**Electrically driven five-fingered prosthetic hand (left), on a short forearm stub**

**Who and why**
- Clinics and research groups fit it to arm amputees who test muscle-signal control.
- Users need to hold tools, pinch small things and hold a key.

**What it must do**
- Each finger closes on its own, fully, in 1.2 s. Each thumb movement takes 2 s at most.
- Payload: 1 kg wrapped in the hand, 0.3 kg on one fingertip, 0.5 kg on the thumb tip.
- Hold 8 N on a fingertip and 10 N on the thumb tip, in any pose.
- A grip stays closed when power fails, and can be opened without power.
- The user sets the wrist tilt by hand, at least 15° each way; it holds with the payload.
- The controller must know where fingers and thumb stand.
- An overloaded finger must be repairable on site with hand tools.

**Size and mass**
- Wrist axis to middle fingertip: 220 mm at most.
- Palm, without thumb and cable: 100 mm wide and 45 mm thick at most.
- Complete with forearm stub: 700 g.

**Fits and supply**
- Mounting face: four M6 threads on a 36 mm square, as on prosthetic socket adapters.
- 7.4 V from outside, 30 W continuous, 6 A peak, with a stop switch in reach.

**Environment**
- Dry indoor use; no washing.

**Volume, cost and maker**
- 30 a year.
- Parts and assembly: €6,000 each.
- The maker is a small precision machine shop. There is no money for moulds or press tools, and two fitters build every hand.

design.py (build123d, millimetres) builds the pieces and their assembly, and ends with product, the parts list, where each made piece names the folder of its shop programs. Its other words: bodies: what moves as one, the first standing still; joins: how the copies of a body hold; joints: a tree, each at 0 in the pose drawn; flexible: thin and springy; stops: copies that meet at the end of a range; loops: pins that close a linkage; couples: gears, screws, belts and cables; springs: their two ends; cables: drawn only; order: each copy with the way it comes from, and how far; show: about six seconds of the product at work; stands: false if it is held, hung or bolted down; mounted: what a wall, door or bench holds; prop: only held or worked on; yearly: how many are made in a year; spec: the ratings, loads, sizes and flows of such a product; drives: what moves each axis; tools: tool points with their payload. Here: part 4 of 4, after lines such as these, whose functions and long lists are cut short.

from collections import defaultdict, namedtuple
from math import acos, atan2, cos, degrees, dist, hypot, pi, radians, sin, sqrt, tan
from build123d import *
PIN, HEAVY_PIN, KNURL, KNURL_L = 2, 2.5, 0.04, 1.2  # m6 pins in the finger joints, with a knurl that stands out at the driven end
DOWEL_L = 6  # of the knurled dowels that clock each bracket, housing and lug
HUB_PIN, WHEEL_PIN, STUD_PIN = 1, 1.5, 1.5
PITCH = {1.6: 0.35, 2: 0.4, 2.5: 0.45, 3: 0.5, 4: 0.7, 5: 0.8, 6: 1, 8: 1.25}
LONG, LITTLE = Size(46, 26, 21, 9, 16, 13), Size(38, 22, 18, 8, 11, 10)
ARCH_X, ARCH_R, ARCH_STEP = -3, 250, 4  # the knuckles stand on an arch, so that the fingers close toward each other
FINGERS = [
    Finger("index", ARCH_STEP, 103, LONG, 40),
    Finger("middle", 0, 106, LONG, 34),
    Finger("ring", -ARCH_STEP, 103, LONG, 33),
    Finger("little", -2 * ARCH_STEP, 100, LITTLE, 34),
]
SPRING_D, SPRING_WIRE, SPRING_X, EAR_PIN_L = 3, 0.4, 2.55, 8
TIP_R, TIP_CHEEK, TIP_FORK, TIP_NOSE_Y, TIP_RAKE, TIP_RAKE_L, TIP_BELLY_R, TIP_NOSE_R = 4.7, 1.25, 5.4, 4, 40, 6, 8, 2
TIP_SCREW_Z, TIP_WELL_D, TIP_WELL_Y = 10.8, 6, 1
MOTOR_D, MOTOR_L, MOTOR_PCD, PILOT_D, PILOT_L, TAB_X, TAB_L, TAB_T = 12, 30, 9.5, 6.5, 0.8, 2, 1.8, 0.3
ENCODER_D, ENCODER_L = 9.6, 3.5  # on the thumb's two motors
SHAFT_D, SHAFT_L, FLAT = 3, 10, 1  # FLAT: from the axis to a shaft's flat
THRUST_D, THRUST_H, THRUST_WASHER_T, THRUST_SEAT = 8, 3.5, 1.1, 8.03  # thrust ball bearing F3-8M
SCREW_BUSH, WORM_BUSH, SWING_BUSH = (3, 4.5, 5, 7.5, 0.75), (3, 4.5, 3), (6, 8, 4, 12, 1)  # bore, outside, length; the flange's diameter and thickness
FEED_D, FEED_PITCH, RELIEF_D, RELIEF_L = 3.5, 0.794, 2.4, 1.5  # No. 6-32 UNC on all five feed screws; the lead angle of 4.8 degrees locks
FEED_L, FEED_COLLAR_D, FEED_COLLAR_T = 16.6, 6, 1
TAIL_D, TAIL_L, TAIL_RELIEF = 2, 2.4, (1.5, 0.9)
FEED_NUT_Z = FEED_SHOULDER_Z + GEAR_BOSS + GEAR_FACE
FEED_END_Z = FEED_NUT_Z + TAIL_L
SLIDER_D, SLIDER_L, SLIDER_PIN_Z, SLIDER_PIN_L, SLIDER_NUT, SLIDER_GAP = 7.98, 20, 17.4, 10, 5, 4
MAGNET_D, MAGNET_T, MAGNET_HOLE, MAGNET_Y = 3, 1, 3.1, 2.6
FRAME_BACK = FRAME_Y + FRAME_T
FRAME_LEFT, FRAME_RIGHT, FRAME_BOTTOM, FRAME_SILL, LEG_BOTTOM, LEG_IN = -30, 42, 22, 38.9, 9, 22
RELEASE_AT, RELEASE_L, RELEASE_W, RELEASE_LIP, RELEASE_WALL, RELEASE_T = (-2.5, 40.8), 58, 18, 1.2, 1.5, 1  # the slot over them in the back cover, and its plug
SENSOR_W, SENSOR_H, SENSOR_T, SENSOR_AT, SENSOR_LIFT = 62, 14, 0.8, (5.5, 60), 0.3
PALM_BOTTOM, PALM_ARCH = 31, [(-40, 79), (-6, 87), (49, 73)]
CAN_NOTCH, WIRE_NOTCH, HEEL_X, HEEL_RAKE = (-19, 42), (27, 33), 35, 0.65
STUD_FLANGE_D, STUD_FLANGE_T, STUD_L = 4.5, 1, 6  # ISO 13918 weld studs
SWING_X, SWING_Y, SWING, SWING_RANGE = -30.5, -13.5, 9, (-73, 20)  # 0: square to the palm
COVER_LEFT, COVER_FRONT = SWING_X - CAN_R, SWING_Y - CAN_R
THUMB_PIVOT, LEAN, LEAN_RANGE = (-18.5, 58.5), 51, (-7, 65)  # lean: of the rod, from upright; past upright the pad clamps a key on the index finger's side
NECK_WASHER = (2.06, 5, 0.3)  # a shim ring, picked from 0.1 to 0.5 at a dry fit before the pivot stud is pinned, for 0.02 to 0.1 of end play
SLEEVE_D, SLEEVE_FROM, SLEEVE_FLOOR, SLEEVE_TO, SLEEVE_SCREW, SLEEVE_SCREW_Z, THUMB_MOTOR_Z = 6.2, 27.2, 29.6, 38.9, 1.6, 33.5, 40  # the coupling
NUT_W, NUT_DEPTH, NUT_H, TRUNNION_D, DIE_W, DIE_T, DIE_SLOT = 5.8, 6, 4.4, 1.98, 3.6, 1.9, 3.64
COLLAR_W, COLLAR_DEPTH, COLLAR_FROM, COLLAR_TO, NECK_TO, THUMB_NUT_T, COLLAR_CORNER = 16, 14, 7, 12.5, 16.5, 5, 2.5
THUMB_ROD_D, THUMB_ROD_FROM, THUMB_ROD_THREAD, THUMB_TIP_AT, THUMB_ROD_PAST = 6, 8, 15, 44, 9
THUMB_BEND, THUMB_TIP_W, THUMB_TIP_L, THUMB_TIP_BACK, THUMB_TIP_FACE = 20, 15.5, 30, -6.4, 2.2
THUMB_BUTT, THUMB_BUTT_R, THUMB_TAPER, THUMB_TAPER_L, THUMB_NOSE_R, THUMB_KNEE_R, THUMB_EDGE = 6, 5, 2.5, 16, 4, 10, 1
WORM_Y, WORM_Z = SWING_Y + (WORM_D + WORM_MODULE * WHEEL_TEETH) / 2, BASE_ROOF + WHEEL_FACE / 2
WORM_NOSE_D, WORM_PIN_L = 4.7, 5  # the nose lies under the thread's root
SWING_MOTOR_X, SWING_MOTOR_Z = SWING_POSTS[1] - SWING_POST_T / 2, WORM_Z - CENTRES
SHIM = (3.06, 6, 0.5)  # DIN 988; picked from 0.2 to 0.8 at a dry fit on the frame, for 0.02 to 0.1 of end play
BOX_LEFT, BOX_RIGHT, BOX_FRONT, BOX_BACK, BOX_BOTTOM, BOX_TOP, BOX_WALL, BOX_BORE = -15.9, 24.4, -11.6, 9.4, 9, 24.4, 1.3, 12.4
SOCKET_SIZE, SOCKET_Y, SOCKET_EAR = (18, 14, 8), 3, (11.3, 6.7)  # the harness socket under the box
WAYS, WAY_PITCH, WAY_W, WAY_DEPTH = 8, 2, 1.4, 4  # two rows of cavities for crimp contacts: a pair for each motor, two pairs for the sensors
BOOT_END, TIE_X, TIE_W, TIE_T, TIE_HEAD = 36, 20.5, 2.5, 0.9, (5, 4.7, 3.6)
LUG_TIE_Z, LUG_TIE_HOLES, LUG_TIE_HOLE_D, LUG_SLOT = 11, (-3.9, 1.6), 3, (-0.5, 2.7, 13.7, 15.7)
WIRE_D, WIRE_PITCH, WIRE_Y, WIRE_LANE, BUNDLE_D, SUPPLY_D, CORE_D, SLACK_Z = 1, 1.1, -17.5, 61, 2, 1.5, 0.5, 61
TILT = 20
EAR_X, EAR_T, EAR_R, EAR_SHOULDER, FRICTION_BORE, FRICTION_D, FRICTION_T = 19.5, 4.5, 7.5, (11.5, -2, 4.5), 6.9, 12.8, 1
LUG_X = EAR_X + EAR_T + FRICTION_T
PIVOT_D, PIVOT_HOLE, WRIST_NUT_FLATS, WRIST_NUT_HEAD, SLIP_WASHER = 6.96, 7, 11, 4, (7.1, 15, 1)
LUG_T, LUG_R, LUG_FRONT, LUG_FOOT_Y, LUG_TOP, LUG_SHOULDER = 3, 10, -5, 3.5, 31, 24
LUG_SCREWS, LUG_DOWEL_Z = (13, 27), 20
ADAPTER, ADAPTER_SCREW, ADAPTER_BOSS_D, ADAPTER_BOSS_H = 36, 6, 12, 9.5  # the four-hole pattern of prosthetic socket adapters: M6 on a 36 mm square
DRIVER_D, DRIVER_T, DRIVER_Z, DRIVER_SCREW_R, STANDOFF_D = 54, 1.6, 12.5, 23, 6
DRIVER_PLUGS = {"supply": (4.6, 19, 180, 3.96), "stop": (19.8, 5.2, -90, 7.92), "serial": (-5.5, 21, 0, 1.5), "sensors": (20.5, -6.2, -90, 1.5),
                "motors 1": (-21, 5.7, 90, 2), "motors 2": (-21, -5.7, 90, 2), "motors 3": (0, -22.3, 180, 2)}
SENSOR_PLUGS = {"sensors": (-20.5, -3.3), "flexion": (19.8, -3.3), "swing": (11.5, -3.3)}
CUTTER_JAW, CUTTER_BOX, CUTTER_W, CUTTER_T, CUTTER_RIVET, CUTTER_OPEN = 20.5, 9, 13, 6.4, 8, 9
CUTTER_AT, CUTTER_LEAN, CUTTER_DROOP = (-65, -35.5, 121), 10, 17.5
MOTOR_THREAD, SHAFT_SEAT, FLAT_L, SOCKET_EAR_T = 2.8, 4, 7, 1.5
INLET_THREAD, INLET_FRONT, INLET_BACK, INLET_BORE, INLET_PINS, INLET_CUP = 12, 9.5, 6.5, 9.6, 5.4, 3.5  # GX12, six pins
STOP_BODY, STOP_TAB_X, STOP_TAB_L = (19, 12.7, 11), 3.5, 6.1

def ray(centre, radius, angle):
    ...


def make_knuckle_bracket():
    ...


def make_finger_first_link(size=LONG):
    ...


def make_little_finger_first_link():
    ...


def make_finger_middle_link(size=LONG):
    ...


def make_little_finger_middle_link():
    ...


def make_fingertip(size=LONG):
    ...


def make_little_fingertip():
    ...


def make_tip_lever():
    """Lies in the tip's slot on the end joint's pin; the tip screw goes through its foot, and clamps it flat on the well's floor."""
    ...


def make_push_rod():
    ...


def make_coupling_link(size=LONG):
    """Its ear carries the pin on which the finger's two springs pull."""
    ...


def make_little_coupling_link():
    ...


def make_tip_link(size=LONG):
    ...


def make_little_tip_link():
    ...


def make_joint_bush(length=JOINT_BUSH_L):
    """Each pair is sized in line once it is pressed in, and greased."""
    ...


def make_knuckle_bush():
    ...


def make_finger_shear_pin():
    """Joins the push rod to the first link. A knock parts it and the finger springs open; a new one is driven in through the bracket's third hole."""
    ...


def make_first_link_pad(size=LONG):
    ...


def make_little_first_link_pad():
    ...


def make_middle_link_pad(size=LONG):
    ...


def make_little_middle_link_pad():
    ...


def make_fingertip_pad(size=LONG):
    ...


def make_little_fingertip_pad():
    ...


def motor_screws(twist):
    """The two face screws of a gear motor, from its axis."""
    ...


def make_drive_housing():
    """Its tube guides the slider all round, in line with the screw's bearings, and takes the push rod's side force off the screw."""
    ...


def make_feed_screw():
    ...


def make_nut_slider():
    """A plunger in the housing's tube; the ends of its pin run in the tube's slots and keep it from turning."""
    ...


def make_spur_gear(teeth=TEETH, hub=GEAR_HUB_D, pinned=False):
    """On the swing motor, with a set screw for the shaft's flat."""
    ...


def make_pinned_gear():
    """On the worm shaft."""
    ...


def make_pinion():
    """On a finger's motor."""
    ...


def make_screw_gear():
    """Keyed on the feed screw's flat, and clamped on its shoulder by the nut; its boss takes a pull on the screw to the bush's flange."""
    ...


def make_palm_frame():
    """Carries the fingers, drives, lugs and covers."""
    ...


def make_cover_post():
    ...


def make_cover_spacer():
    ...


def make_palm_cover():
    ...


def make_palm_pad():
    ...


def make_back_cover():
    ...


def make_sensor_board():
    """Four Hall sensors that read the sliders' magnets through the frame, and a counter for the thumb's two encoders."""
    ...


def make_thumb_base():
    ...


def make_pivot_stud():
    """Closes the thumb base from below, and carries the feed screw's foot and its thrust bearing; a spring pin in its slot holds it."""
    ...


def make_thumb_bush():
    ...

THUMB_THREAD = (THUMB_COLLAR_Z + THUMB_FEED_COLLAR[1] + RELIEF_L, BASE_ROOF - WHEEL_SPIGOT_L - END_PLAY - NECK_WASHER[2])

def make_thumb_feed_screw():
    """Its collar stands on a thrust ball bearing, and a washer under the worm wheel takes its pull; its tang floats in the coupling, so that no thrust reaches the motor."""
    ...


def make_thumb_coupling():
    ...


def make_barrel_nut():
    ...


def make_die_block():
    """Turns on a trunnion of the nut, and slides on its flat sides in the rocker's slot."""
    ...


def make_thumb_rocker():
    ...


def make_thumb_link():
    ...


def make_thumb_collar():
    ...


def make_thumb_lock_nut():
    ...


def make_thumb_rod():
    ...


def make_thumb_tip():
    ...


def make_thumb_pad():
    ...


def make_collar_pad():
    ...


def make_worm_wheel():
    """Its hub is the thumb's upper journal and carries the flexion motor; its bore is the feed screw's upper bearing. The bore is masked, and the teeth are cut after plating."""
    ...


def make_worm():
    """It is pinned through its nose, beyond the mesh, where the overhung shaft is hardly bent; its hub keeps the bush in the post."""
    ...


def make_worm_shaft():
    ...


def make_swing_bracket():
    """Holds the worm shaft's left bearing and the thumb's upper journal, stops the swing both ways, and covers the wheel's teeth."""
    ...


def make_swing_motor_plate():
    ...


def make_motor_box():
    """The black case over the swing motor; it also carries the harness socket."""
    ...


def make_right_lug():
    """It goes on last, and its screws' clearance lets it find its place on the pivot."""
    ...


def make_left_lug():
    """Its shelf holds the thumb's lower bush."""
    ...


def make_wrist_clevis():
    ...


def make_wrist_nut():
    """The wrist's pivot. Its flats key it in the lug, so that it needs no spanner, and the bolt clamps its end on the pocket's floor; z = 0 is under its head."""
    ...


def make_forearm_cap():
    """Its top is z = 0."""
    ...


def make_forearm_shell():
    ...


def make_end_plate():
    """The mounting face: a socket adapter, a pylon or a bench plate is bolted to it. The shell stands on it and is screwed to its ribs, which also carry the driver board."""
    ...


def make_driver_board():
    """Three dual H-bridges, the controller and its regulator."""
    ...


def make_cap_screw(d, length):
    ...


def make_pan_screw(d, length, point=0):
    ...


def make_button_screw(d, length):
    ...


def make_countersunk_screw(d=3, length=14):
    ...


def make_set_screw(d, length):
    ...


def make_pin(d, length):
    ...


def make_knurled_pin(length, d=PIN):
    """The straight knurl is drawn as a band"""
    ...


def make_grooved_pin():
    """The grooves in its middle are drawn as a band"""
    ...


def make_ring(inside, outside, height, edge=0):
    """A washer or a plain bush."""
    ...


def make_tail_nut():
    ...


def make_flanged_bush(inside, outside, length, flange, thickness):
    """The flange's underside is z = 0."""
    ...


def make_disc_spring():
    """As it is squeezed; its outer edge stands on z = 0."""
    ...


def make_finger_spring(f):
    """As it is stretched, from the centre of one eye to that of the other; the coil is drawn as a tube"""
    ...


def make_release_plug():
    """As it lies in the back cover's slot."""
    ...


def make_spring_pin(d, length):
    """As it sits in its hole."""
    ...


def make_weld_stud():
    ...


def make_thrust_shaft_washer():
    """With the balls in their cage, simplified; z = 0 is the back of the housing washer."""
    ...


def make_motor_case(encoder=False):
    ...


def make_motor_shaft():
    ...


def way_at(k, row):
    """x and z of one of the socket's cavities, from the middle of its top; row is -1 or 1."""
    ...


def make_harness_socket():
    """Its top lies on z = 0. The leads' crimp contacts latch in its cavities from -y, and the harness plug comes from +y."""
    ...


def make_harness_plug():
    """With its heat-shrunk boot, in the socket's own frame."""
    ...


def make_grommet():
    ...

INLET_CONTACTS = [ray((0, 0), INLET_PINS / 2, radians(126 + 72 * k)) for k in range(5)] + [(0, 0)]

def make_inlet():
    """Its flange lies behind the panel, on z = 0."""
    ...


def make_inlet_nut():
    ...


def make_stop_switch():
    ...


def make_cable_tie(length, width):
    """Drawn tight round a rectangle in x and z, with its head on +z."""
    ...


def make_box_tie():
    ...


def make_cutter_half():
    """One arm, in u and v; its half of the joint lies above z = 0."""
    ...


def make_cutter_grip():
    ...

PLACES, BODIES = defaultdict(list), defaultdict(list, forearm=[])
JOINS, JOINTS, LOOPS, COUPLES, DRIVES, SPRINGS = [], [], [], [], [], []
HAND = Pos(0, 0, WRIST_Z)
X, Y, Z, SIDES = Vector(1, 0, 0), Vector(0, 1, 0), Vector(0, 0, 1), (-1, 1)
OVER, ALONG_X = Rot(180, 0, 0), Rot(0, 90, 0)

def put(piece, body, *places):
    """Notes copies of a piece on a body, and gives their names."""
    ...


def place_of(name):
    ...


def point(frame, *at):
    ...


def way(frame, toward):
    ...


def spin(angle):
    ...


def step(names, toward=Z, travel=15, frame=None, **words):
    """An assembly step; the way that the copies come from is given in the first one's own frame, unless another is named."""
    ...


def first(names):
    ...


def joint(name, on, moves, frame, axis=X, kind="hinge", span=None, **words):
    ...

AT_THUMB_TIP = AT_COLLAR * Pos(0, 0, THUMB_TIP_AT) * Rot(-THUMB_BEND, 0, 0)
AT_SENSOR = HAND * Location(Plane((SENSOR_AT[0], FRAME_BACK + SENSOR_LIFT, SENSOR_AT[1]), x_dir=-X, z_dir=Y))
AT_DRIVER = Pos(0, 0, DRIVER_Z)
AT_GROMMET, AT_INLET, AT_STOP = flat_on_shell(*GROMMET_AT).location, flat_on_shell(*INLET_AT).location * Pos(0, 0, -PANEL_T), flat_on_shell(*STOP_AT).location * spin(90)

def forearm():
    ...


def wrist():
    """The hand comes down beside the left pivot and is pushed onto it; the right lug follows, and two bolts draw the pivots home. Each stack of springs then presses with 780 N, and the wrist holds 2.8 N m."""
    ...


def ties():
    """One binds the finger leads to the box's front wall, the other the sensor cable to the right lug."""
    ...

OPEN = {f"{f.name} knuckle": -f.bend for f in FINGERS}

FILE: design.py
AT_CUTTERS = HAND * Pos(*CUTTER_AT) * Rot(90 + CUTTER_LEAN, 0, 0) * spin(-CUTTER_DROOP)


def cutters():
    lower, upper = AT_CUTTERS * spin(-CUTTER_OPEN / 2) * OVER, AT_CUTTERS * spin(CUTTER_OPEN / 2)
    arms, grips = (put(piece, "cutters", lower) + put(piece, "cutters' upper arm", upper) for piece in ("Cutter arm", "Cutter grip"))
    rivet = put("Cutter rivet", "cutters", AT_CUTTERS * Pos(0, 0, -CUTTER_T / 2))
    joint("cutters", "palm", "cutters", HAND * Pos(*CUTTER_AT), Z - 2 * X, "slide", (0, 140), loose=True, after=OPEN)
    joint("cut", "cutters", "cutters' upper arm", AT_CUTTERS, -Z, span=(0, CUTTER_OPEN), holds_by="hand")
    steps = [first(arms[:1] + grips[:1]), step(arms[1:] + grips[1:]), step(rivet)]
    return [{"group": "cutters", "steps": steps}, {"put": ["@cutters"], "path": [[0, -1, -4], [-30, 0, 5], [-110, 0, 12]]}]


ORDER = forearm() + wrist() + ties() + cutters()


# ---------------------------------------------------------------- cables

RED, BLACK = "#a3161c plastic", "black plastic"
RIBBON_Y, BOARD_Y = BOX_FRONT - WIRE_D / 2 - 0.15, FRAME_BACK + 1.7
SWING_CAP_X, THUMB_CAP_Z = SWING_MOTOR_X - MOTOR_L - ENCODER_L + 1, THUMB_MOTOR_Z + MOTOR_L + ENCODER_L


def on(body, frame, *corners):
    return [(body, (frame * Pos(*corner)).position) for corner in corners]


def cable(d, finish, corners):
    """A cable from corner to corner, each rounded with as large a radius as its legs allow, up to five diameters."""
    legs = [b - a for (_, a), (_, b) in zip(corners, corners[1:])]
    turns = [0, *(tan(radians(a.get_angle(b)) / 2) for a, b in zip(legs, legs[1:])), 0]
    room = [leg.length / max(turns[k] + turns[k + 1], 0.01) for k, leg in enumerate(legs)]
    cut = [0, *(turns[k] * min(5 * d, room[k - 1], room[k]) for k in range(1, len(legs))), 0]
    through = []
    for k, leg in enumerate(legs):
        (near, a), (far, b), along = corners[k], corners[k + 1], leg.normalized()
        ends = [(near, a + along * cut[k]), (far, b - along * cut[k + 1])]
        through += [[body, [round(v, 2) for v in at], [round(v, 3) for v in along]] for body, at in ends[:2 if leg.length - cut[k] - cut[k + 1] > 0.3 else 1]]
    return {"d": d, "finish": finish, "through": through}


def tabs(motor):
    """The middles of a motor's two solder tabs, from left to right."""
    return sorted(((place_of(motor) * Pos(side * TAB_X, 0, -MOTOR_L - TAB_L / 2)).position - HAND.position for side in SIDES), key=lambda at: (round(at.X, 1), at.Y))


def into_socket(k, row):
    """The corners on which a lead comes to its cavity in the socket's front: pairs 0 and 1 are the thumb's, 2 to 5 the fingers', 6 and 7 the sensors'."""
    (x, z), face = way_at(k, row), SOCKET_Y - SOCKET_SIZE[1] / 2
    return [(x, RIBBON_Y - 2.2, BOX_BOTTOM + z), (x, face + WAY_DEPTH, BOX_BOTTOM + z)]


def ribbon(k):
    """Lane k of the flat bundle that crosses the black box in an S."""
    shift = k * WIRE_PITCH
    return [(TIE_X + 4 + 0.6 * shift, RIBBON_Y, 18.6 - shift), (9.5 + 1.1 * shift, RIBBON_Y, 17.6 - shift), (7.5 + shift, RIBBON_Y, 2.2), *into_socket(2 + k // 2, -1 if k % 2 else 1)]


def finger_leads():
    for k, tab in enumerate(tab for n in range(len(FINGERS)) for tab in tabs(f"Finger motor-{n + 1}")):
        x, lane = WIRE_NOTCH[0] + 1.3 + k * WIRE_PITCH, WIRE_LANE + k * WIRE_PITCH
        across_palm = [(tab.X, WIRE_Y, lane), (x, WIRE_Y, lane)] if k < 6 else [(tab.X, WIRE_Y, tab.Z - 5), (x, WIRE_Y, WIRE_LANE + 3)]
        yield cable(WIRE_D, BLACK if k % 2 else RED, on("palm", HAND, tab, (tab.X, WIRE_Y, tab.Z), *across_palm, (x, WIRE_Y, WIRE_NOTCH[1]), (x, WIRE_Y + 2, 25 - 0.8 * k), *ribbon(k)))


def from_thumb_cap(x, y):
    """Close to the swing's axis, so that the swing only twists the lead."""
    return on("thumb base", HAND, *((SWING_X + x, SWING_Y + y, THUMB_CAP_Z + rise) for rise in (0, 3.5)))


def thumb_leads():
    x, under, top = SWING_CAP_X, SWING_MOTOR_Z - ENCODER_D / 2, BOX_TOP - 0.6
    red, black = WORM_Y - WIRE_PITCH / 2, WORM_Y + WIRE_PITCH / 2
    yield cable(WIRE_D, RED, on("palm", HAND, (x, red, under), (x, red, BOX_BOTTOM), (x, RIBBON_Y, BOX_BOTTOM), (x, RIBBON_Y, top), (BOX_RIGHT + 2.6, RIBBON_Y, top), (BOX_RIGHT + 2.6, RIBBON_Y - 1.1, 16.4), (TIE_X + 3, RIBBON_Y, 19), *ribbon(-1)[1:3], *into_socket(1, -1)))
    yield cable(WIRE_D, BLACK, on("palm", HAND, (x, black, under), (x, black, BOX_BOTTOM - WIRE_PITCH), (x, RIBBON_Y - 2, BOX_BOTTOM - WIRE_PITCH), *into_socket(1, 1)))
    for k, finish in enumerate((RED, BLACK)):
        lane, y, (mouth, plug) = BOX_LEFT + k * WIRE_PITCH, BOX_FRONT + 1 + k * WIRE_PITCH, into_socket(0, 1 - 2 * k)
        yield cable(WIRE_D, finish, from_thumb_cap(WIRE_PITCH * k, -WIRE_PITCH) + on("palm", HAND, (-22 + k * WIRE_PITCH, WIRE_Y - 1.2, THUMB_CAP_Z + 3.5), (lane, WIRE_Y - 1.2, 56), (lane, WIRE_Y + 3, 33),
                                                                                     (BOX_LEFT - 1.3, y, BOX_TOP + 1), (BOX_LEFT - 1.3, y, 12), (BOX_LEFT, mouth[1], mouth[2]), mouth, plug))


def to_sensor_board(plug, below):
    """The corners on which a cable comes up to one of the board's plugs, from that height."""
    x, _, z = (AT_SENSOR * Pos(*SENSOR_PLUGS[plug])).position - HAND.position
    return [(x, BOARD_Y, below), (x, BOARD_Y, z)]


def sensor_cables():
    """The flat cables from the board to the socket, and from the two encoders round the release slot to the board."""
    x, y, flat, over = LUG_X + LUG_T + WIRE_D / 2 + 0.1, sum(LUG_TIE_HOLES) / 2, FRAME_BACK + WIRE_D / 2 + 0.2, RELEASE_AT[1] + RELEASE_W / 2 + RELEASE_LIP + 0.6
    (u, v, w), _ = into_socket(6.5, 0)
    yield cable(WIRE_D, BLACK, on("palm", HAND, *to_sensor_board("sensors", over)[::-1], (x + 1.4, BOARD_Y, 45), (x + 1.4, BOARD_Y, 27), (x, y, 21), (x, y, 5.5), (x, v, 5.5), (u, v, w), (u, v + 4, w)))
    for k in (6, 7):  # its four cores
        for row in SIDES:
            _, (a, b, c) = into_socket(k, row)
            yield cable(CORE_D, BLACK, on("palm", HAND, (u, v + 4, w), (a, v + 9, c), (a, b, c)))
    x, z = FRAME_LEFT - 2.5, over + WIRE_PITCH
    yield cable(WIRE_D, BLACK, from_thumb_cap(0, WIRE_PITCH) + on("palm", HAND, (x, -3, THUMB_CAP_Z + 3.5), (x, -3, z), (x, BOARD_Y, z), *to_sensor_board("flexion", z)))
    cap, z = SWING_CAP_X, LUG_DOWEL_Z
    yield cable(WIRE_D, BLACK, on("palm", HAND, (cap, WORM_Y + ENCODER_D / 2, SWING_MOTOR_Z), (cap, flat, SWING_MOTOR_Z), (cap - 4, flat, z), (x, flat, z), (x, 4, z + 8), (x, 4, over), (x, BOARD_Y, over), *to_sensor_board("swing", over)))


def down_to(plug, corners, offset=0):
    """On from these corners to a plug of the driver board, so many pitches from its middle. The loop lets the board be plugged in 40 mm outside the shell."""
    x, y, angle, pitch = DRIVER_PLUGS[plug]
    start, end = corners[-1][1], (AT_DRIVER * Pos(x, y) * spin(angle) * Pos(offset * pitch, 0, DRIVER_T)).position
    return corners + on("forearm", Pos(), (start.X, start.Y, SLACK_Z), (end.X, end.Y, SLACK_Z), end)


def wrist_bundle():
    """Four cables twist from the boot round the thumb's side of the wrist, and down to the grommet."""
    for k, (plug, finish) in enumerate((("motors 1", RED), ("motors 2", "#d9b021 plastic"), ("motors 3", BLACK), ("sensors", "#27356e plastic"))):
        u, v = zip(*(ray((0, 0), 1.45, radians(90 * k + 45 + twist)) for twist in range(0, 600, 75)))
        boot = on("palm", HAND, ((k - 1.5) * 2.2, BOOT_END, 3.8), ((k - 1.5) * 2.2, BOOT_END + 9 + 2 * k, 3), (-20, BOOT_END + 2 + 2 * k, -3))
        down = on("forearm", HAND, (-29.5 + u[2], 17 + v[2], -4), (-30 + u[3], 16 + v[3], -18), (-32 + u[5], 17 + v[5], -32), (-34 + u[7], 19.5 + v[7], -46))
        through = on("forearm", AT_GROMMET, (u[0], v[0], 9.6), (u[0], v[0], -26))
        yield cable(BUNDLE_D, finish, down_to(plug, boot + down + through))


def supply_leads():
    cups = [on("forearm", AT_INLET, (x, y, -INLET_BACK - INLET_CUP), (1.3 * x, 1.3 * y, -INLET_BACK - INLET_CUP - 16)) for x, y in INLET_CONTACTS]
    for finish, side, contacts in ((RED, -1, (2, 5)), (BLACK, 1, (1, 0))):  # two contacts share each pole's current
        for k in contacts:
            yield cable(SUPPLY_D, finish, down_to("supply", cups[k], side / 2))
    yield cable(WIRE_D, "white plastic", down_to("serial", cups[3], -0.5))
    yield cable(WIRE_D, "green plastic", down_to("serial", cups[4], 0.5))
    for side in SIDES:
        end = -STOP_BODY[2] - STOP_TAB_L
        yield cable(SUPPLY_D, RED, down_to("stop", on("forearm", AT_STOP, (side * STOP_TAB_X, 0, end), (side * STOP_TAB_X, 0, end - 10)), side / 2))


CABLES = [*finger_leads(), *thumb_leads(), *sensor_cables(), *wrist_bundle(), *supply_leads()]


def copies(piece, shape):
    return [place * shape for place in PLACES[piece]]


if __name__ == "__main__":
    assembly = Compound(children=[
        *copies("Forearm shell", make_forearm_shell()),  # Forearm shell
        *copies("Forearm cap", make_forearm_cap()),  # Forearm cap
        *copies("End plate", make_end_plate()),  # End plate
        *copies("Driver board", make_driver_board()),  # Driver board
        *copies("Wrist clevis", make_wrist_clevis()),  # Wrist clevis
        *copies("Wrist nut", make_wrist_nut()),  # Wrist nut
        *copies("Left lug", make_left_lug()),  # Left lug
        *copies("Right lug", make_right_lug()),  # Right lug
        *copies("Palm frame", make_palm_frame()),  # Palm frame
        *copies("Palm cover", make_palm_cover()),  # Palm cover
        *copies("Palm pad", make_palm_pad()),  # Palm pad
        *copies("Back cover", make_back_cover()),  # Back cover
        *copies("Cover post", make_cover_post()),  # Cover post
        *copies("Cover spacer", make_cover_spacer()),  # Cover spacer
        *copies("Sensor board", make_sensor_board()),  # Sensor board
        *copies("Knuckle bracket", make_knuckle_bracket()),  # Knuckle bracket
        *copies("Finger first link", make_finger_first_link()),  # Finger first link
        *copies("Finger middle link", make_finger_middle_link()),  # Finger middle link
        *copies("Fingertip", make_fingertip()),  # Fingertip
        *copies("Coupling link", make_coupling_link()),  # Coupling link
        *copies("Tip link", make_tip_link()),  # Tip link
        *copies("First link pad", make_first_link_pad()),  # First link pad
        *copies("Middle link pad", make_middle_link_pad()),  # Middle link pad
        *copies("Fingertip pad", make_fingertip_pad()),  # Fingertip pad
        *copies("Little finger first link", make_little_finger_first_link()),  # Little finger first link
        *copies("Little finger middle link", make_little_finger_middle_link()),  # Little finger middle link
        *copies("Little fingertip", make_little_fingertip()),  # Little fingertip
        *copies("Little coupling link", make_little_coupling_link()),  # Little coupling link
        *copies("Little tip link", make_little_tip_link()),  # Little tip link
        *copies("Little first link pad", make_little_first_link_pad()),  # Little first link pad
        *copies("Little middle link pad", make_little_middle_link_pad()),  # Little middle link pad
        *copies("Little fingertip pad", make_little_fingertip_pad()),  # Little fingertip pad
        *copies("Tip lever", make_tip_lever()),  # Tip lever
        *copies("Push rod", make_push_rod()),  # Push rod
        *copies("Shear pin 2 x 12", make_finger_shear_pin()),  # Shear pin 2 x 12
        *copies("Knuckle bush", make_knuckle_bush()),  # Knuckle bush
        *copies("Joint bush", make_joint_bush()),  # Joint bush
        *copies("Drive housing", make_drive_housing()),  # Drive housing
        *copies("Feed screw", make_feed_screw()),  # Feed screw
        *copies("Nut slider", make_nut_slider()),  # Nut slider
        *copies("Pinion", make_pinion()),  # Pinion
        *copies("Screw gear", make_screw_gear()),  # Screw gear
        *copies("Spur gear", make_spur_gear()),  # Spur gear
        *copies("Pinned gear", make_pinned_gear()),  # Pinned gear
        *copies("Swing bracket", make_swing_bracket()),  # Swing bracket
        *copies("Swing motor plate", make_swing_motor_plate()),  # Swing motor plate
        *copies("Motor box", make_motor_box()),  # Motor box
        *copies("Worm shaft", make_worm_shaft()),  # Worm shaft
        *copies("Worm", make_worm()),  # Worm
        *copies("Worm wheel", make_worm_wheel()),  # Worm wheel
        *copies("Thumb base", make_thumb_base()),  # Thumb base
        *copies("Pivot stud", make_pivot_stud()),  # Pivot stud
        *copies("Thumb bush", make_thumb_bush()),  # Thumb bush
        *copies("Thumb coupling", make_thumb_coupling()),  # Thumb coupling
        *copies("Die block", make_die_block()),  # Die block
        *copies("Thumb feed screw", make_thumb_feed_screw()),  # Thumb feed screw
        *copies("Barrel nut", make_barrel_nut()),  # Barrel nut
        *copies("Thumb rocker", make_thumb_rocker()),  # Thumb rocker
        *copies("Thumb link", make_thumb_link()),  # Thumb link
        *copies("Thumb collar", make_thumb_collar()),  # Thumb collar
        *copies("Thumb lock nut", make_thumb_lock_nut()),  # Thumb lock nut
        *copies("Thumb rod", make_thumb_rod()),  # Thumb rod
        *copies("Thumb tip", make_thumb_tip()),  # Thumb tip
        *copies("Thumb pad", make_thumb_pad()),  # Thumb pad
        *copies("Collar pad", make_collar_pad()),  # Collar pad
        *copies("Finger motor", make_motor_case()),  # Finger motor
        *copies("Thumb motor", make_motor_case(encoder=True)),  # Thumb motor
        *copies("Finger motor shaft", make_motor_shaft()),  # Finger motor shaft
        *copies("Thumb motor shaft", make_motor_shaft()),  # Thumb motor shaft
        *copies("Thrust bearing housing washer", make_ring(SHAFT_D + 0.2, THRUST_D, THRUST_WASHER_T)),  # Thrust bearing housing washer
        *copies("Thrust bearing shaft washer", make_thrust_shaft_washer()),  # Thrust bearing shaft washer
        *copies("Screw bush", make_flanged_bush(*SCREW_BUSH)),  # Screw bush
        *copies("Swing bush", make_flanged_bush(*SWING_BUSH)),  # Swing bush
        *copies("Worm shaft bush", make_ring(*WORM_BUSH, 0.2)),  # Worm shaft bush
        *copies("Worm shaft shim", make_ring(*SHIM)),  # Worm shaft shim
        *copies("Neck washer", make_ring(*NECK_WASHER)),  # Neck washer
        *copies("Index finger spring", make_finger_spring(FINGERS[0])),  # Index finger spring
        *copies("Middle finger spring", make_finger_spring(FINGERS[1])),  # Middle finger spring
        *copies("Ring finger spring", make_finger_spring(FINGERS[2])),  # Ring finger spring
        *copies("Little finger spring", make_finger_spring(FINGERS[3])),  # Little finger spring
        *copies("Slider magnet", make_pin(MAGNET_D, MAGNET_T)),  # Slider magnet
        *copies("Board washer", make_ring(2.2, 5, SENSOR_LIFT)),  # Board washer
        *copies("Friction washer", make_ring(FRICTION_BORE, FRICTION_D, FRICTION_T, 0.1)),  # Friction washer
        *copies("Slip washer", make_ring(*SLIP_WASHER)),  # Slip washer
        *copies("Wrist spring", make_disc_spring()),  # Wrist spring
        *copies("Spring pin 1 x 5", make_spring_pin(HUB_PIN, WORM_PIN_L)),  # Spring pin 1 x 5
        *copies("Spring pin 1 x 6", make_spring_pin(HUB_PIN, 6)),  # Spring pin 1 x 6
        *copies("Spring pin 1.5 x 8", make_spring_pin(WHEEL_PIN, 8)),  # Spring pin 1.5 x 8
        *copies("Spring pin 1.5 x 16", make_spring_pin(STUD_PIN, 16)),  # Spring pin 1.5 x 16
        *copies("Pin 2 x 4", make_pin(PIN, 4)),  # Pin 2 x 4
        *copies("Grooved pin 2 x 8", make_grooved_pin()),  # Grooved pin 2 x 8
        *copies("Knurled pin 2 x 6", make_knurled_pin(DOWEL_L)),  # Knurled pin 2 x 6
        *copies("Knurled pin 2 x 8", make_knurled_pin(8)),  # Knurled pin 2 x 8
        *copies("Knurled pin 2 x 10", make_knurled_pin(10)),  # Knurled pin 2 x 10
        *copies("Knurled pin 2 x 11", make_knurled_pin(11)),  # Knurled pin 2 x 11
        *copies("Knurled pin 2 x 12", make_knurled_pin(12)),  # Knurled pin 2 x 12
        *copies("Knurled pin 2 x 16", make_knurled_pin(16)),  # Knurled pin 2 x 16
        *copies("Knurled pin 2.5 x 16", make_knurled_pin(16, HEAVY_PIN)),  # Knurled pin 2.5 x 16
        *copies("Hardened pin 2.5 x 10", make_pin(HEAVY_PIN, SLIDER_PIN_L)),  # Hardened pin 2.5 x 10
        *copies("Pin 3 x 8", make_pin(3, 8)),  # Pin 3 x 8
        *copies("Pin 3 x 14", make_pin(3, 14)),  # Pin 3 x 14
        *copies("Pin 3 x 20", make_pin(3, 20)),  # Pin 3 x 20
        *copies("Frame screw, thread lock", make_pan_screw(2, 6)),  # Frame screw, thread lock
        *copies("Box screw, nylon patch", make_pan_screw(2, 6)),  # Box screw, nylon patch
        *copies("Lug screw, thread lock", make_pan_screw(2.5, 6)),  # Lug screw, thread lock
        *copies("Board screw, thread lock", make_pan_screw(2.5, 6)),  # Board screw, thread lock
        *copies("Tapping screw", make_pan_screw(2.2, 6.5, 1.8)),  # Tapping screw
        *copies("Tip screw, thread lock", make_button_screw(2.5, 6)),  # Tip screw, thread lock
        *copies("Post screw, thread lock", make_countersunk_screw()),  # Post screw, thread lock
        *copies("End plate screw, nylon patch", make_button_screw(3, 8)),  # End plate screw, nylon patch
        *copies("Motor screw, thread lock", make_cap_screw(1.6, 4)),  # Motor screw, thread lock
        *copies("Thumb motor screw, thread lock", make_cap_screw(1.6, 18)),  # Thumb motor screw, thread lock
        *copies("Tilt stop screw, thread lock", make_cap_screw(2.5, 4)),  # Tilt stop screw, thread lock
        *copies("Wrist bolt, thread lock", make_cap_screw(5, 16)),  # Wrist bolt, thread lock
        *copies("Clevis bolt, thread lock", make_cap_screw(8, 16)),  # Clevis bolt, thread lock
        *copies("Screw nut, thread lock", make_tail_nut()),  # Screw nut, thread lock
        *copies("Gear set screw, thread lock", make_set_screw(2, 3)),  # Gear set screw, thread lock
        *copies("Coupling set screw, thread lock", make_set_screw(SLEEVE_SCREW, 2)),  # Coupling set screw, thread lock
        *copies("Thumb set screw, thread lock", make_set_screw(3, 4)),  # Thumb set screw, thread lock
        *copies("Weld stud", make_weld_stud()),  # Weld stud
        *copies("Harness socket", make_harness_socket()),  # Harness socket
        *copies("Harness plug", make_harness_plug()),  # Harness plug
        *copies("Release plug", make_release_plug()),  # Release plug
        *copies("Grommet", make_grommet()),  # Grommet
        *copies("Inlet", make_inlet()),  # Inlet
        *copies("Inlet nut", make_inlet_nut()),  # Inlet nut
        *copies("Stop switch", make_stop_switch()),  # Stop switch
        *copies("Box tie", make_box_tie()),  # Box tie
        *copies("Lug tie", make_cable_tie(LUG_TIE_HOLES[1] - LUG_TIE_HOLES[0] - TIE_T, LUG_T + WIRE_D + 0.2)),  # Lug tie
        *copies("Bundle tie", make_cable_tie(2 * BUNDLE_D, 2 * BUNDLE_D)),  # Bundle tie
        *copies("Cutter arm", make_cutter_half()),  # Cutter arm
        *copies("Cutter grip", make_cutter_grip()),  # Cutter grip
        *copies("Cutter rivet", make_pin(CUTTER_RIVET, CUTTER_T)),  # Cutter rivet
    ])


def made(material, finish, *names):
    return {name: {"folder": name.lower().replace(" ", "_"), "material": material, "finish": finish} for name in names}


def thread(male, d, start, end, pitch=None):
    return {"male": male, "d": d, "pitch": pitch or PITCH[d], "from": list(start), "to": list(end)}


def threaded(name, material, finish, *threads):
    return {name: {**made(material, finish, name)[name], "threads": list(threads)}}


ALUMINIUM, BRIGHT = "aluminium 6061-T6", "bright aluminium"
FINGER_MOTOR = "coreless gear motor 12 mm, 7.4 V, 3 W, 9:1 planetary, 1470 rpm, 0.0195 N m, with suppressor and leads"
THUMB_MOTOR = "coreless gear motor 12 mm, 7.4 V, 3 W, 30:1 planetary, 425 rpm, 0.06 N m, with encoder, suppressor and leads"
BEARING = "thrust ball bearing F3-8M, 3 x 8 x 3.5, greased, static rating 590 N"
INLET = "round panel socket M12 with nut, 6 pins, 125 V, 3 A"
CUTTERS = "side cutters, 125 mm"
BUSH = {"material": "filled pa6 with solid lubricant", "finish": "dark grey plastic"}
STANDARD = {
    "Frame screw, thread lock": "ISO7045 M2x6", "Lug screw, thread lock": "ISO7045 M2.5x6", "Board screw, thread lock": "ISO7045 M2.5x6", "Tapping screw": "TAPPING 2.2x6.5",
    "Box screw, nylon patch": "ISO7045 M2x6", "End plate screw, nylon patch": "ISO7380 M3x8",  # dry patches, since liquid thread lock would craze the printed box and shell
    "Tip screw, thread lock": "ISO7380 M2.5x6", "Post screw, thread lock": "ISO10642 M3x14", "Screw nut, thread lock": "ISO4032 M2",
    "Motor screw, thread lock": "ISO4762 M1.6x4", "Thumb motor screw, thread lock": "ISO4762 M1.6x18", "Tilt stop screw, thread lock": "ISO4762 M2.5x4",
    "Wrist bolt, thread lock": "ISO4762 M5x16", "Clevis bolt, thread lock": "ISO4762 M8x16",
    "Gear set screw, thread lock": "ISO4026 M2x3", "Coupling set screw, thread lock": "ISO4026 M1.6x2", "Thumb set screw, thread lock": "ISO4026 M3x4", "Slider magnet": "MAGNET 3x1",
    **{name: "ISO2338 " + name[4:].replace(" ", "") for name in PLACES if name.startswith("Pin ")},
}


def knuckles(*angles):
    return {f"{f.name} knuckle": angle for f, angle in zip(FINGERS, angles)}

def pose(seconds, *moves, **more):
    return {"move": {"wrist tilt": 0, **{name: value for move in moves for name, value in move.items()}, **more}, "seconds": seconds}


product = {
    "name": "Five-fingered prosthetic hand",
    "yearly": 30,
    "pieces": {
        **made(ALUMINIUM, BRIGHT, "End plate", "Wrist clevis", "Left lug", "Right lug", "Cover post", "Cover spacer", "Knuckle bracket", "Finger first link", "Finger middle link", "Fingertip",
               "Little finger first link", "Little finger middle link", "Little fingertip", "Drive housing", "Swing bracket", "Swing motor plate", "Thumb base", "Thumb link", "Thumb tip"),
        **made("aluminium 7075-T6", BRIGHT, "Palm frame"),
        **made(ALUMINIUM, "polished aluminium", "Forearm cap", "Palm cover"),
        **made("aluminium 5052-H32", "polished aluminium", "Back cover"),
        **made("stainless steel 303", "stainless steel", "Tip lever", "Thumb coupling", "Wrist nut", "Shear pin 2 x 12"),
        **made("stainless steel 420", "stainless steel", "Worm"),
        **made("alloy steel 42CrMo4", "phosphated dark grey", "Die block"),
        **made("alloy steel 42CrMo4", "nickel", "Worm shaft", "Thumb rocker"),
        **made("brass C360", "brass", "Pinion", "Screw gear", "Spur gear", "Pinned gear"),
        **made("phosphor bronze", "bronze", "Knuckle bush", "Joint bush", "Thumb bush", "Pivot stud"),
        **made("phosphor bronze", "nickel", "Worm wheel", "Push rod", "Coupling link", "Little coupling link", "Tip link", "Little tip link"),  # teeth and eyes stay bare
        **made("rubber", "black rubber", "Palm pad", "First link pad", "Middle link pad", "Fingertip pad", "Little first link pad", "Little middle link pad", "Little fingertip pad", "Thumb pad", "Collar pad"),
        **made("PETG", "#c98a4b plastic", "Forearm shell"),
        **made("PETG", "black plastic", "Motor box"),
        **made("FR4", "green", "Sensor board", "Driver board"),
        **threaded("Feed screw", "stainless steel 303", "stainless steel", thread(True, FEED_D, (0, 0, -FEED_L), (0, 0, -FEED_COLLAR_T - RELIEF_L), FEED_PITCH), thread(True, TAIL_D, (0, 0, FEED_END_Z), (0, 0, FEED_NUT_Z))),
        **threaded("Nut slider", "phosphor bronze", "bronze", thread(False, FEED_D, (0, 0, 0), (0, 0, SLIDER_NUT), FEED_PITCH)),
        **threaded("Thumb feed screw", "stainless steel 420", "stainless steel", thread(True, FEED_D, *((0, 0, z) for z in THUMB_THREAD), FEED_PITCH)),
        **threaded("Barrel nut", "phosphor bronze", "bronze", thread(False, FEED_D, (0, 0, -NUT_H / 2), (0, 0, NUT_H / 2), FEED_PITCH)),
        **threaded("Thumb rod", "stainless steel 303", "polished stainless steel", thread(True, THUMB_ROD_D, (0, 0, THUMB_ROD_FROM), (0, 0, THUMB_ROD_FROM + THUMB_ROD_THREAD))),
        **threaded("Thumb collar", ALUMINIUM, BRIGHT, thread(False, THUMB_ROD_D, (0, 0, NECK_TO), (0, 0, THUMB_ROD_FROM - 1.5))),
        **threaded("Thumb lock nut", ALUMINIUM, BRIGHT, thread(False, THUMB_ROD_D, (0, 0, 0), (0, 0, THUMB_NUT_T))),
        **{name: {"bought": size, "finish": "stainless steel"} for name, size in STANDARD.items()},
        **{name: {"bought": f"knurled dowel pin {d} m6 x {length}, hardened and ground, straight knurl at one end", "material": "hardened stainless steel 440C", "finish": "stainless steel",
                  "grams": round(0.006 * float(d) ** 2 * int(length), 2)} for name in PLACES if name.startswith("Knurled pin") for d, _, length in [name.split()[2:]]},
        "Hardened pin 2.5 x 10": {"bought": "hardened dowel pin 2.5 m6 x 10, steel, ISO 8734", "material": "hardened steel, 60 HRC", "finish": "ground steel", "grams": 0.38},
        "Worm shaft shim": {"bought": "shim ring 3 x 6 x 0.5, steel, DIN 988", "material": "steel strip, cold rolled", "finish": "steel", "grams": 0.083},
        "Neck washer": {"bought": "precision shim ring 2 x 5 x 0.3, from a set of 0.1 to 0.5 in steps of 0.05", "material": "hard stainless steel strip", "finish": "stainless steel", "grams": 0.04},
        "Grooved pin 2 x 8": {"bought": "grooved pin ISO 8742 2 x 8, centre grooved", "material": "stainless steel 303", "finish": "stainless steel", "grams": 0.19},
        **{f"Spring pin {d} x {length}": {"bought": f"slotted spring pin ISO 8752 {d} x {length}, heavy duty, {shear} kN", "material": "spring steel", "finish": "oiled spring steel", "grams": grams, "flexible": True}
           for d, length, shear, grams in ((HUB_PIN, WORM_PIN_L, 0.7, 0.015), (HUB_PIN, 6, 0.7, 0.02), (WHEEL_PIN, 8, 1.58, 0.07), (STUD_PIN, 16, 1.58, 0.14))},
        **{name: {"bought": motor, "material": "steel", "finish": "nickel", "grams": grams, "threads": [thread(False, 1.6, (x, y, 0), (x, y, -MOTOR_THREAD)) for x, y in motor_screws(0)]}
           for name, motor, grams in (("Finger motor", FINGER_MOTOR, 15), ("Thumb motor", THUMB_MOTOR, 16))},
        "Finger motor shaft": {"bought": FINGER_MOTOR, "material": "stainless steel", "finish": "stainless steel", "grams": 1},
        "Thumb motor shaft": {"bought": THUMB_MOTOR, "material": "stainless steel", "finish": "stainless steel", "grams": 1},
        "Thrust bearing housing washer": {"bought": BEARING, "material": "stainless steel", "finish": "stainless steel", "grams": 0.35},
        "Thrust bearing shaft washer": {"bought": BEARING, "material": "stainless steel", "finish": "stainless steel", "grams": 0.55},
        "Screw bush": {"bought": "flanged plain bush 3 x 4.5 x 5, flange 7.5, plastic", **BUSH, "grams": 0.09},
        "Swing bush": {"bought": "flanged plain bush 6 x 8 x 4, flange 12, plastic", **BUSH, "grams": 0.22},
        "Worm shaft bush": {"bought": "wrapped composite bush 3 x 4.5 x 3", "material": "mild steel strip with sintered bronze and PTFE lining", "finish": "tin-plated steel", "grams": 0.2},
        # Two in each finger pull it open, as a grip does, so that the push rod always pushes and the screw's collar stays on its ball bearing.
        # Inside the loops they are stretched to between 20.4 and 26.8, the little finger's to between 15.5 and 21.9
        **{f"{f.name.capitalize()} finger spring": {"bought": f"extension spring with full loops, wire {SPRING_WIRE}, outside {SPRING_D}, free length {free} inside the loops, {rate} N/mm", "material": "stainless spring steel", "finish": "stainless steel", "grams": grams}
           for f in FINGERS for free, rate, grams in [(15.5, 0.47, 0.23) if f.size is LONG else (13, 0.62, 0.18)]},
        "Wrist spring": {"bought": "disc spring DIN 2093 A, 14 x 7.2 x 0.8, 797 N", "material": "spring steel 51CrV4", "finish": "phosphated dark grey", "grams": 0.71},
        "Slip washer": {"bought": "composite thrust washer 7.1 x 15 x 1, PTFE-faced", "material": "mild steel strip with sintered bronze and PTFE lining", "finish": "tin-plated steel", "grams": 1},
        "Board washer": {"bought": "NYLON M2"},
        "Friction washer": {"bought": "fibre friction washer 6.9 x 12.8 x 1", "material": "vulcanised fibre", "finish": "dark grey plastic", "grams": 0.12},
        "Weld stud": {"bought": "weld stud M3 x 6, ISO 13918 PT, aluminium AlMg3", "material": "aluminium 5052-H32", "finish": "aluminium", "grams": 0.13, "threads": [thread(True, 3, (0, 0, 2), (0, 0, STUD_L))]},
        "Harness socket": {"bought": "16-way keyed socket for crimp contacts, two rows, with mounting ears, 2 mm pitch, 3 A", "material": "PBT", "finish": "black plastic", "grams": 3},
        "Harness plug": {"bought": "16-way keyed cable plug with boot, 2 mm pitch, 3 A", "material": "PBT", "finish": "black plastic", "grams": 7},
        "Release plug": {"bought": "oval blind rubber grommet for a 58 x 18 slot, 0.8 mm panel", "material": "rubber", "finish": "grey rubber", "grams": 2, "flexible": True},
        "Grommet": {"bought": "rubber grommet for a 12 mm hole, 12 x 8, 2 mm panel", "material": "rubber", "finish": "black rubber", "grams": 0.95, "flexible": True},
        "Inlet": {"bought": INLET, "material": "zinc alloy, nickel plated", "finish": "nickel", "grams": 6.3, "threads": [thread(True, INLET_THREAD, (0, 0, 0), (0, 0, INLET_FRONT), 1)]},
        "Inlet nut": {"bought": INLET, "material": "brass, nickel plated", "finish": "nickel", "grams": 1, "threads": [thread(False, INLET_THREAD, (0, 0, 0), (0, 0, 2), 1)]},
        "Stop switch": {"bought": "SWITCH rocker", "finish": "red plastic"},
        **{name: {"bought": "nylon cable tie, 2.5 mm wide, 80 N", "material": "PA66", "finish": "white plastic", "grams": 0.15, "flexible": True} for name in ("Box tie", "Lug tie", "Bundle tie")},
        "Cutter arm": {"bought": CUTTERS, "material": "steel", "finish": "#8a8174 steel", "grams": 12.5, "prop": True},
        "Cutter grip": {"bought": CUTTERS, "material": "PVC", "finish": "#1f8a45 plastic", "grams": 6, "prop": True},
        "Cutter rivet": {"bought": CUTTERS, "material": "steel", "finish": "#8a8174 steel", "grams": 2.5, "prop": True},
    },
    "bodies": dict(BODIES),
    "joins": JOINS,
    "joints": JOINTS,
    "stops": [{"joint": "wrist tilt", "at": side * TILT, "between": ["Left lug-1", "Tilt stop screw, thread lock-1"]} for side in SIDES]
    + [{"joint": "thumb swing", "at": angle - SWING, "between": ["Thumb base-1", "Swing bracket-1"]} for angle in SWING_RANGE]
    + [{"joint": "thumb flexion", "at": lean - LEAN, "between": ["Thumb collar-1", "Thumb base-1"]} for lean in LEAN_RANGE],
    "loops": LOOPS,
    "springs": SPRINGS,
    "couples": COUPLES,
    "drives": DRIVES,
    "tools": [
        {"on": "Palm pad-1", "at": point(HAND, ARCH_X, COVER_FRONT - 20, PALM_ARCH[1][1]), "payload_kg": 1},
        *({"on": tip, "at": point(place_of(tip), 0, -TIP_R, TIP_SCREW_Z), "payload_kg": 0.3} for tip in ("Fingertip-1", "Fingertip-2", "Fingertip-3", "Little fingertip-1")),
        {"on": "Thumb tip-1", "at": point(AT_THUMB_TIP, 0, THUMB_TIP_FACE, THUMB_TIP_L - THUMB_NOSE_R), "payload_kg": 0.5},
    ],
    # Supply: 7.4 V, 4 A rated and 6 A at the peak, from the inlet, on two 3 A contacts a pole, through a 6.3 A fuse and the stop switch to the driver board's motor rail.
    # 3.3 V, 60 mA, from the board's regulator, feeds the controller and the sensor board; commands come over the inlet's serial pair.
    # Motors, 0.65 A rated, limited to 1 A and the swing's to 0.75 A: index and middle on bridge 1, ring and little on bridge 2, thumb flexion and swing on bridge 3.
    # Each bridge has a four-core cable to the harness plug. All leads in the hand are crimped into the one keyed harness socket, which can't be mated wrongly.
    # On the driver board the motors have JST PH headers, the 3.3 V sensors and the serial pair JST ZH, and the supply and the stop switch JST VH of two widths.
    # The four Hall sensors and the counter of the thumb's two encoders share an I2C bus, on the fourth four-core cable and the flat cable; each encoder has a flat cable to the sensor board.
    # The thumb's counts are set to zero at its stops, at a third of the current, when the supply comes on.
    # Screws and worm lock themselves: there is no brake. With the power off, a fingertip peels the release plug out of the back cover and rolls the gears that stand out under it;
    # the little finger's gear stands open at the palm's edge, and the thumb's screw has a slot in its foot. One turn lets go.
    # A knock beyond the rating parts a finger's shear pin before its bearing, screw or links are harmed; a straight finger leans on its hard stop.
    # Both thumb axes take a knock on their own pins, teeth and bearings.
    # Screws, worm, gears, sliders and all bushes are greased with lithium grease with molybdenum disulphide.
    "cables": CABLES,
    "order": ORDER,
    "show": [
        pose(0.7, knuckles(4, 16, 17, 18), cut=CUTTER_OPEN),
        pose(0.6, knuckles(0, 0, 0, 0), cut=0),
        pose(0.7, OPEN),
        pose(0.6, cutters=140),
        pose(1.2, {f"{f.name} knuckle": 84 - f.bend for f in FINGERS[1:]}, {"index knuckle": 0, "thumb swing": -70, "thumb flexion": 10, "wrist tilt": 10}),
        pose(1.1, {"thumb flexion": -56, "wrist tilt": 10}),
        pose(1.2, OPEN, {"thumb swing": -35, "thumb flexion": 0}),
        pose(0.7, {"thumb swing": 0}, cutters=0),
        pose(0.6, knuckles(0, 0, 0, 0)),
    ],
    "stands": False,
    "mounted": ["End plate-1"],
    "spec": {
        "grams": 680,
        "volts": 7.4,
        "watts": 30,
        "mates": [["End plate-1", f"holes {ADAPTER}"]],
        "loads": [{"on": "Fingertip-2", "newtons": 8, "way": way(place_of("Fingertip-2"), Y)}, {"on": "Thumb tip-1", "newtons": 10, "way": way(AT_THUMB_TIP, -Y)}],
    },
}
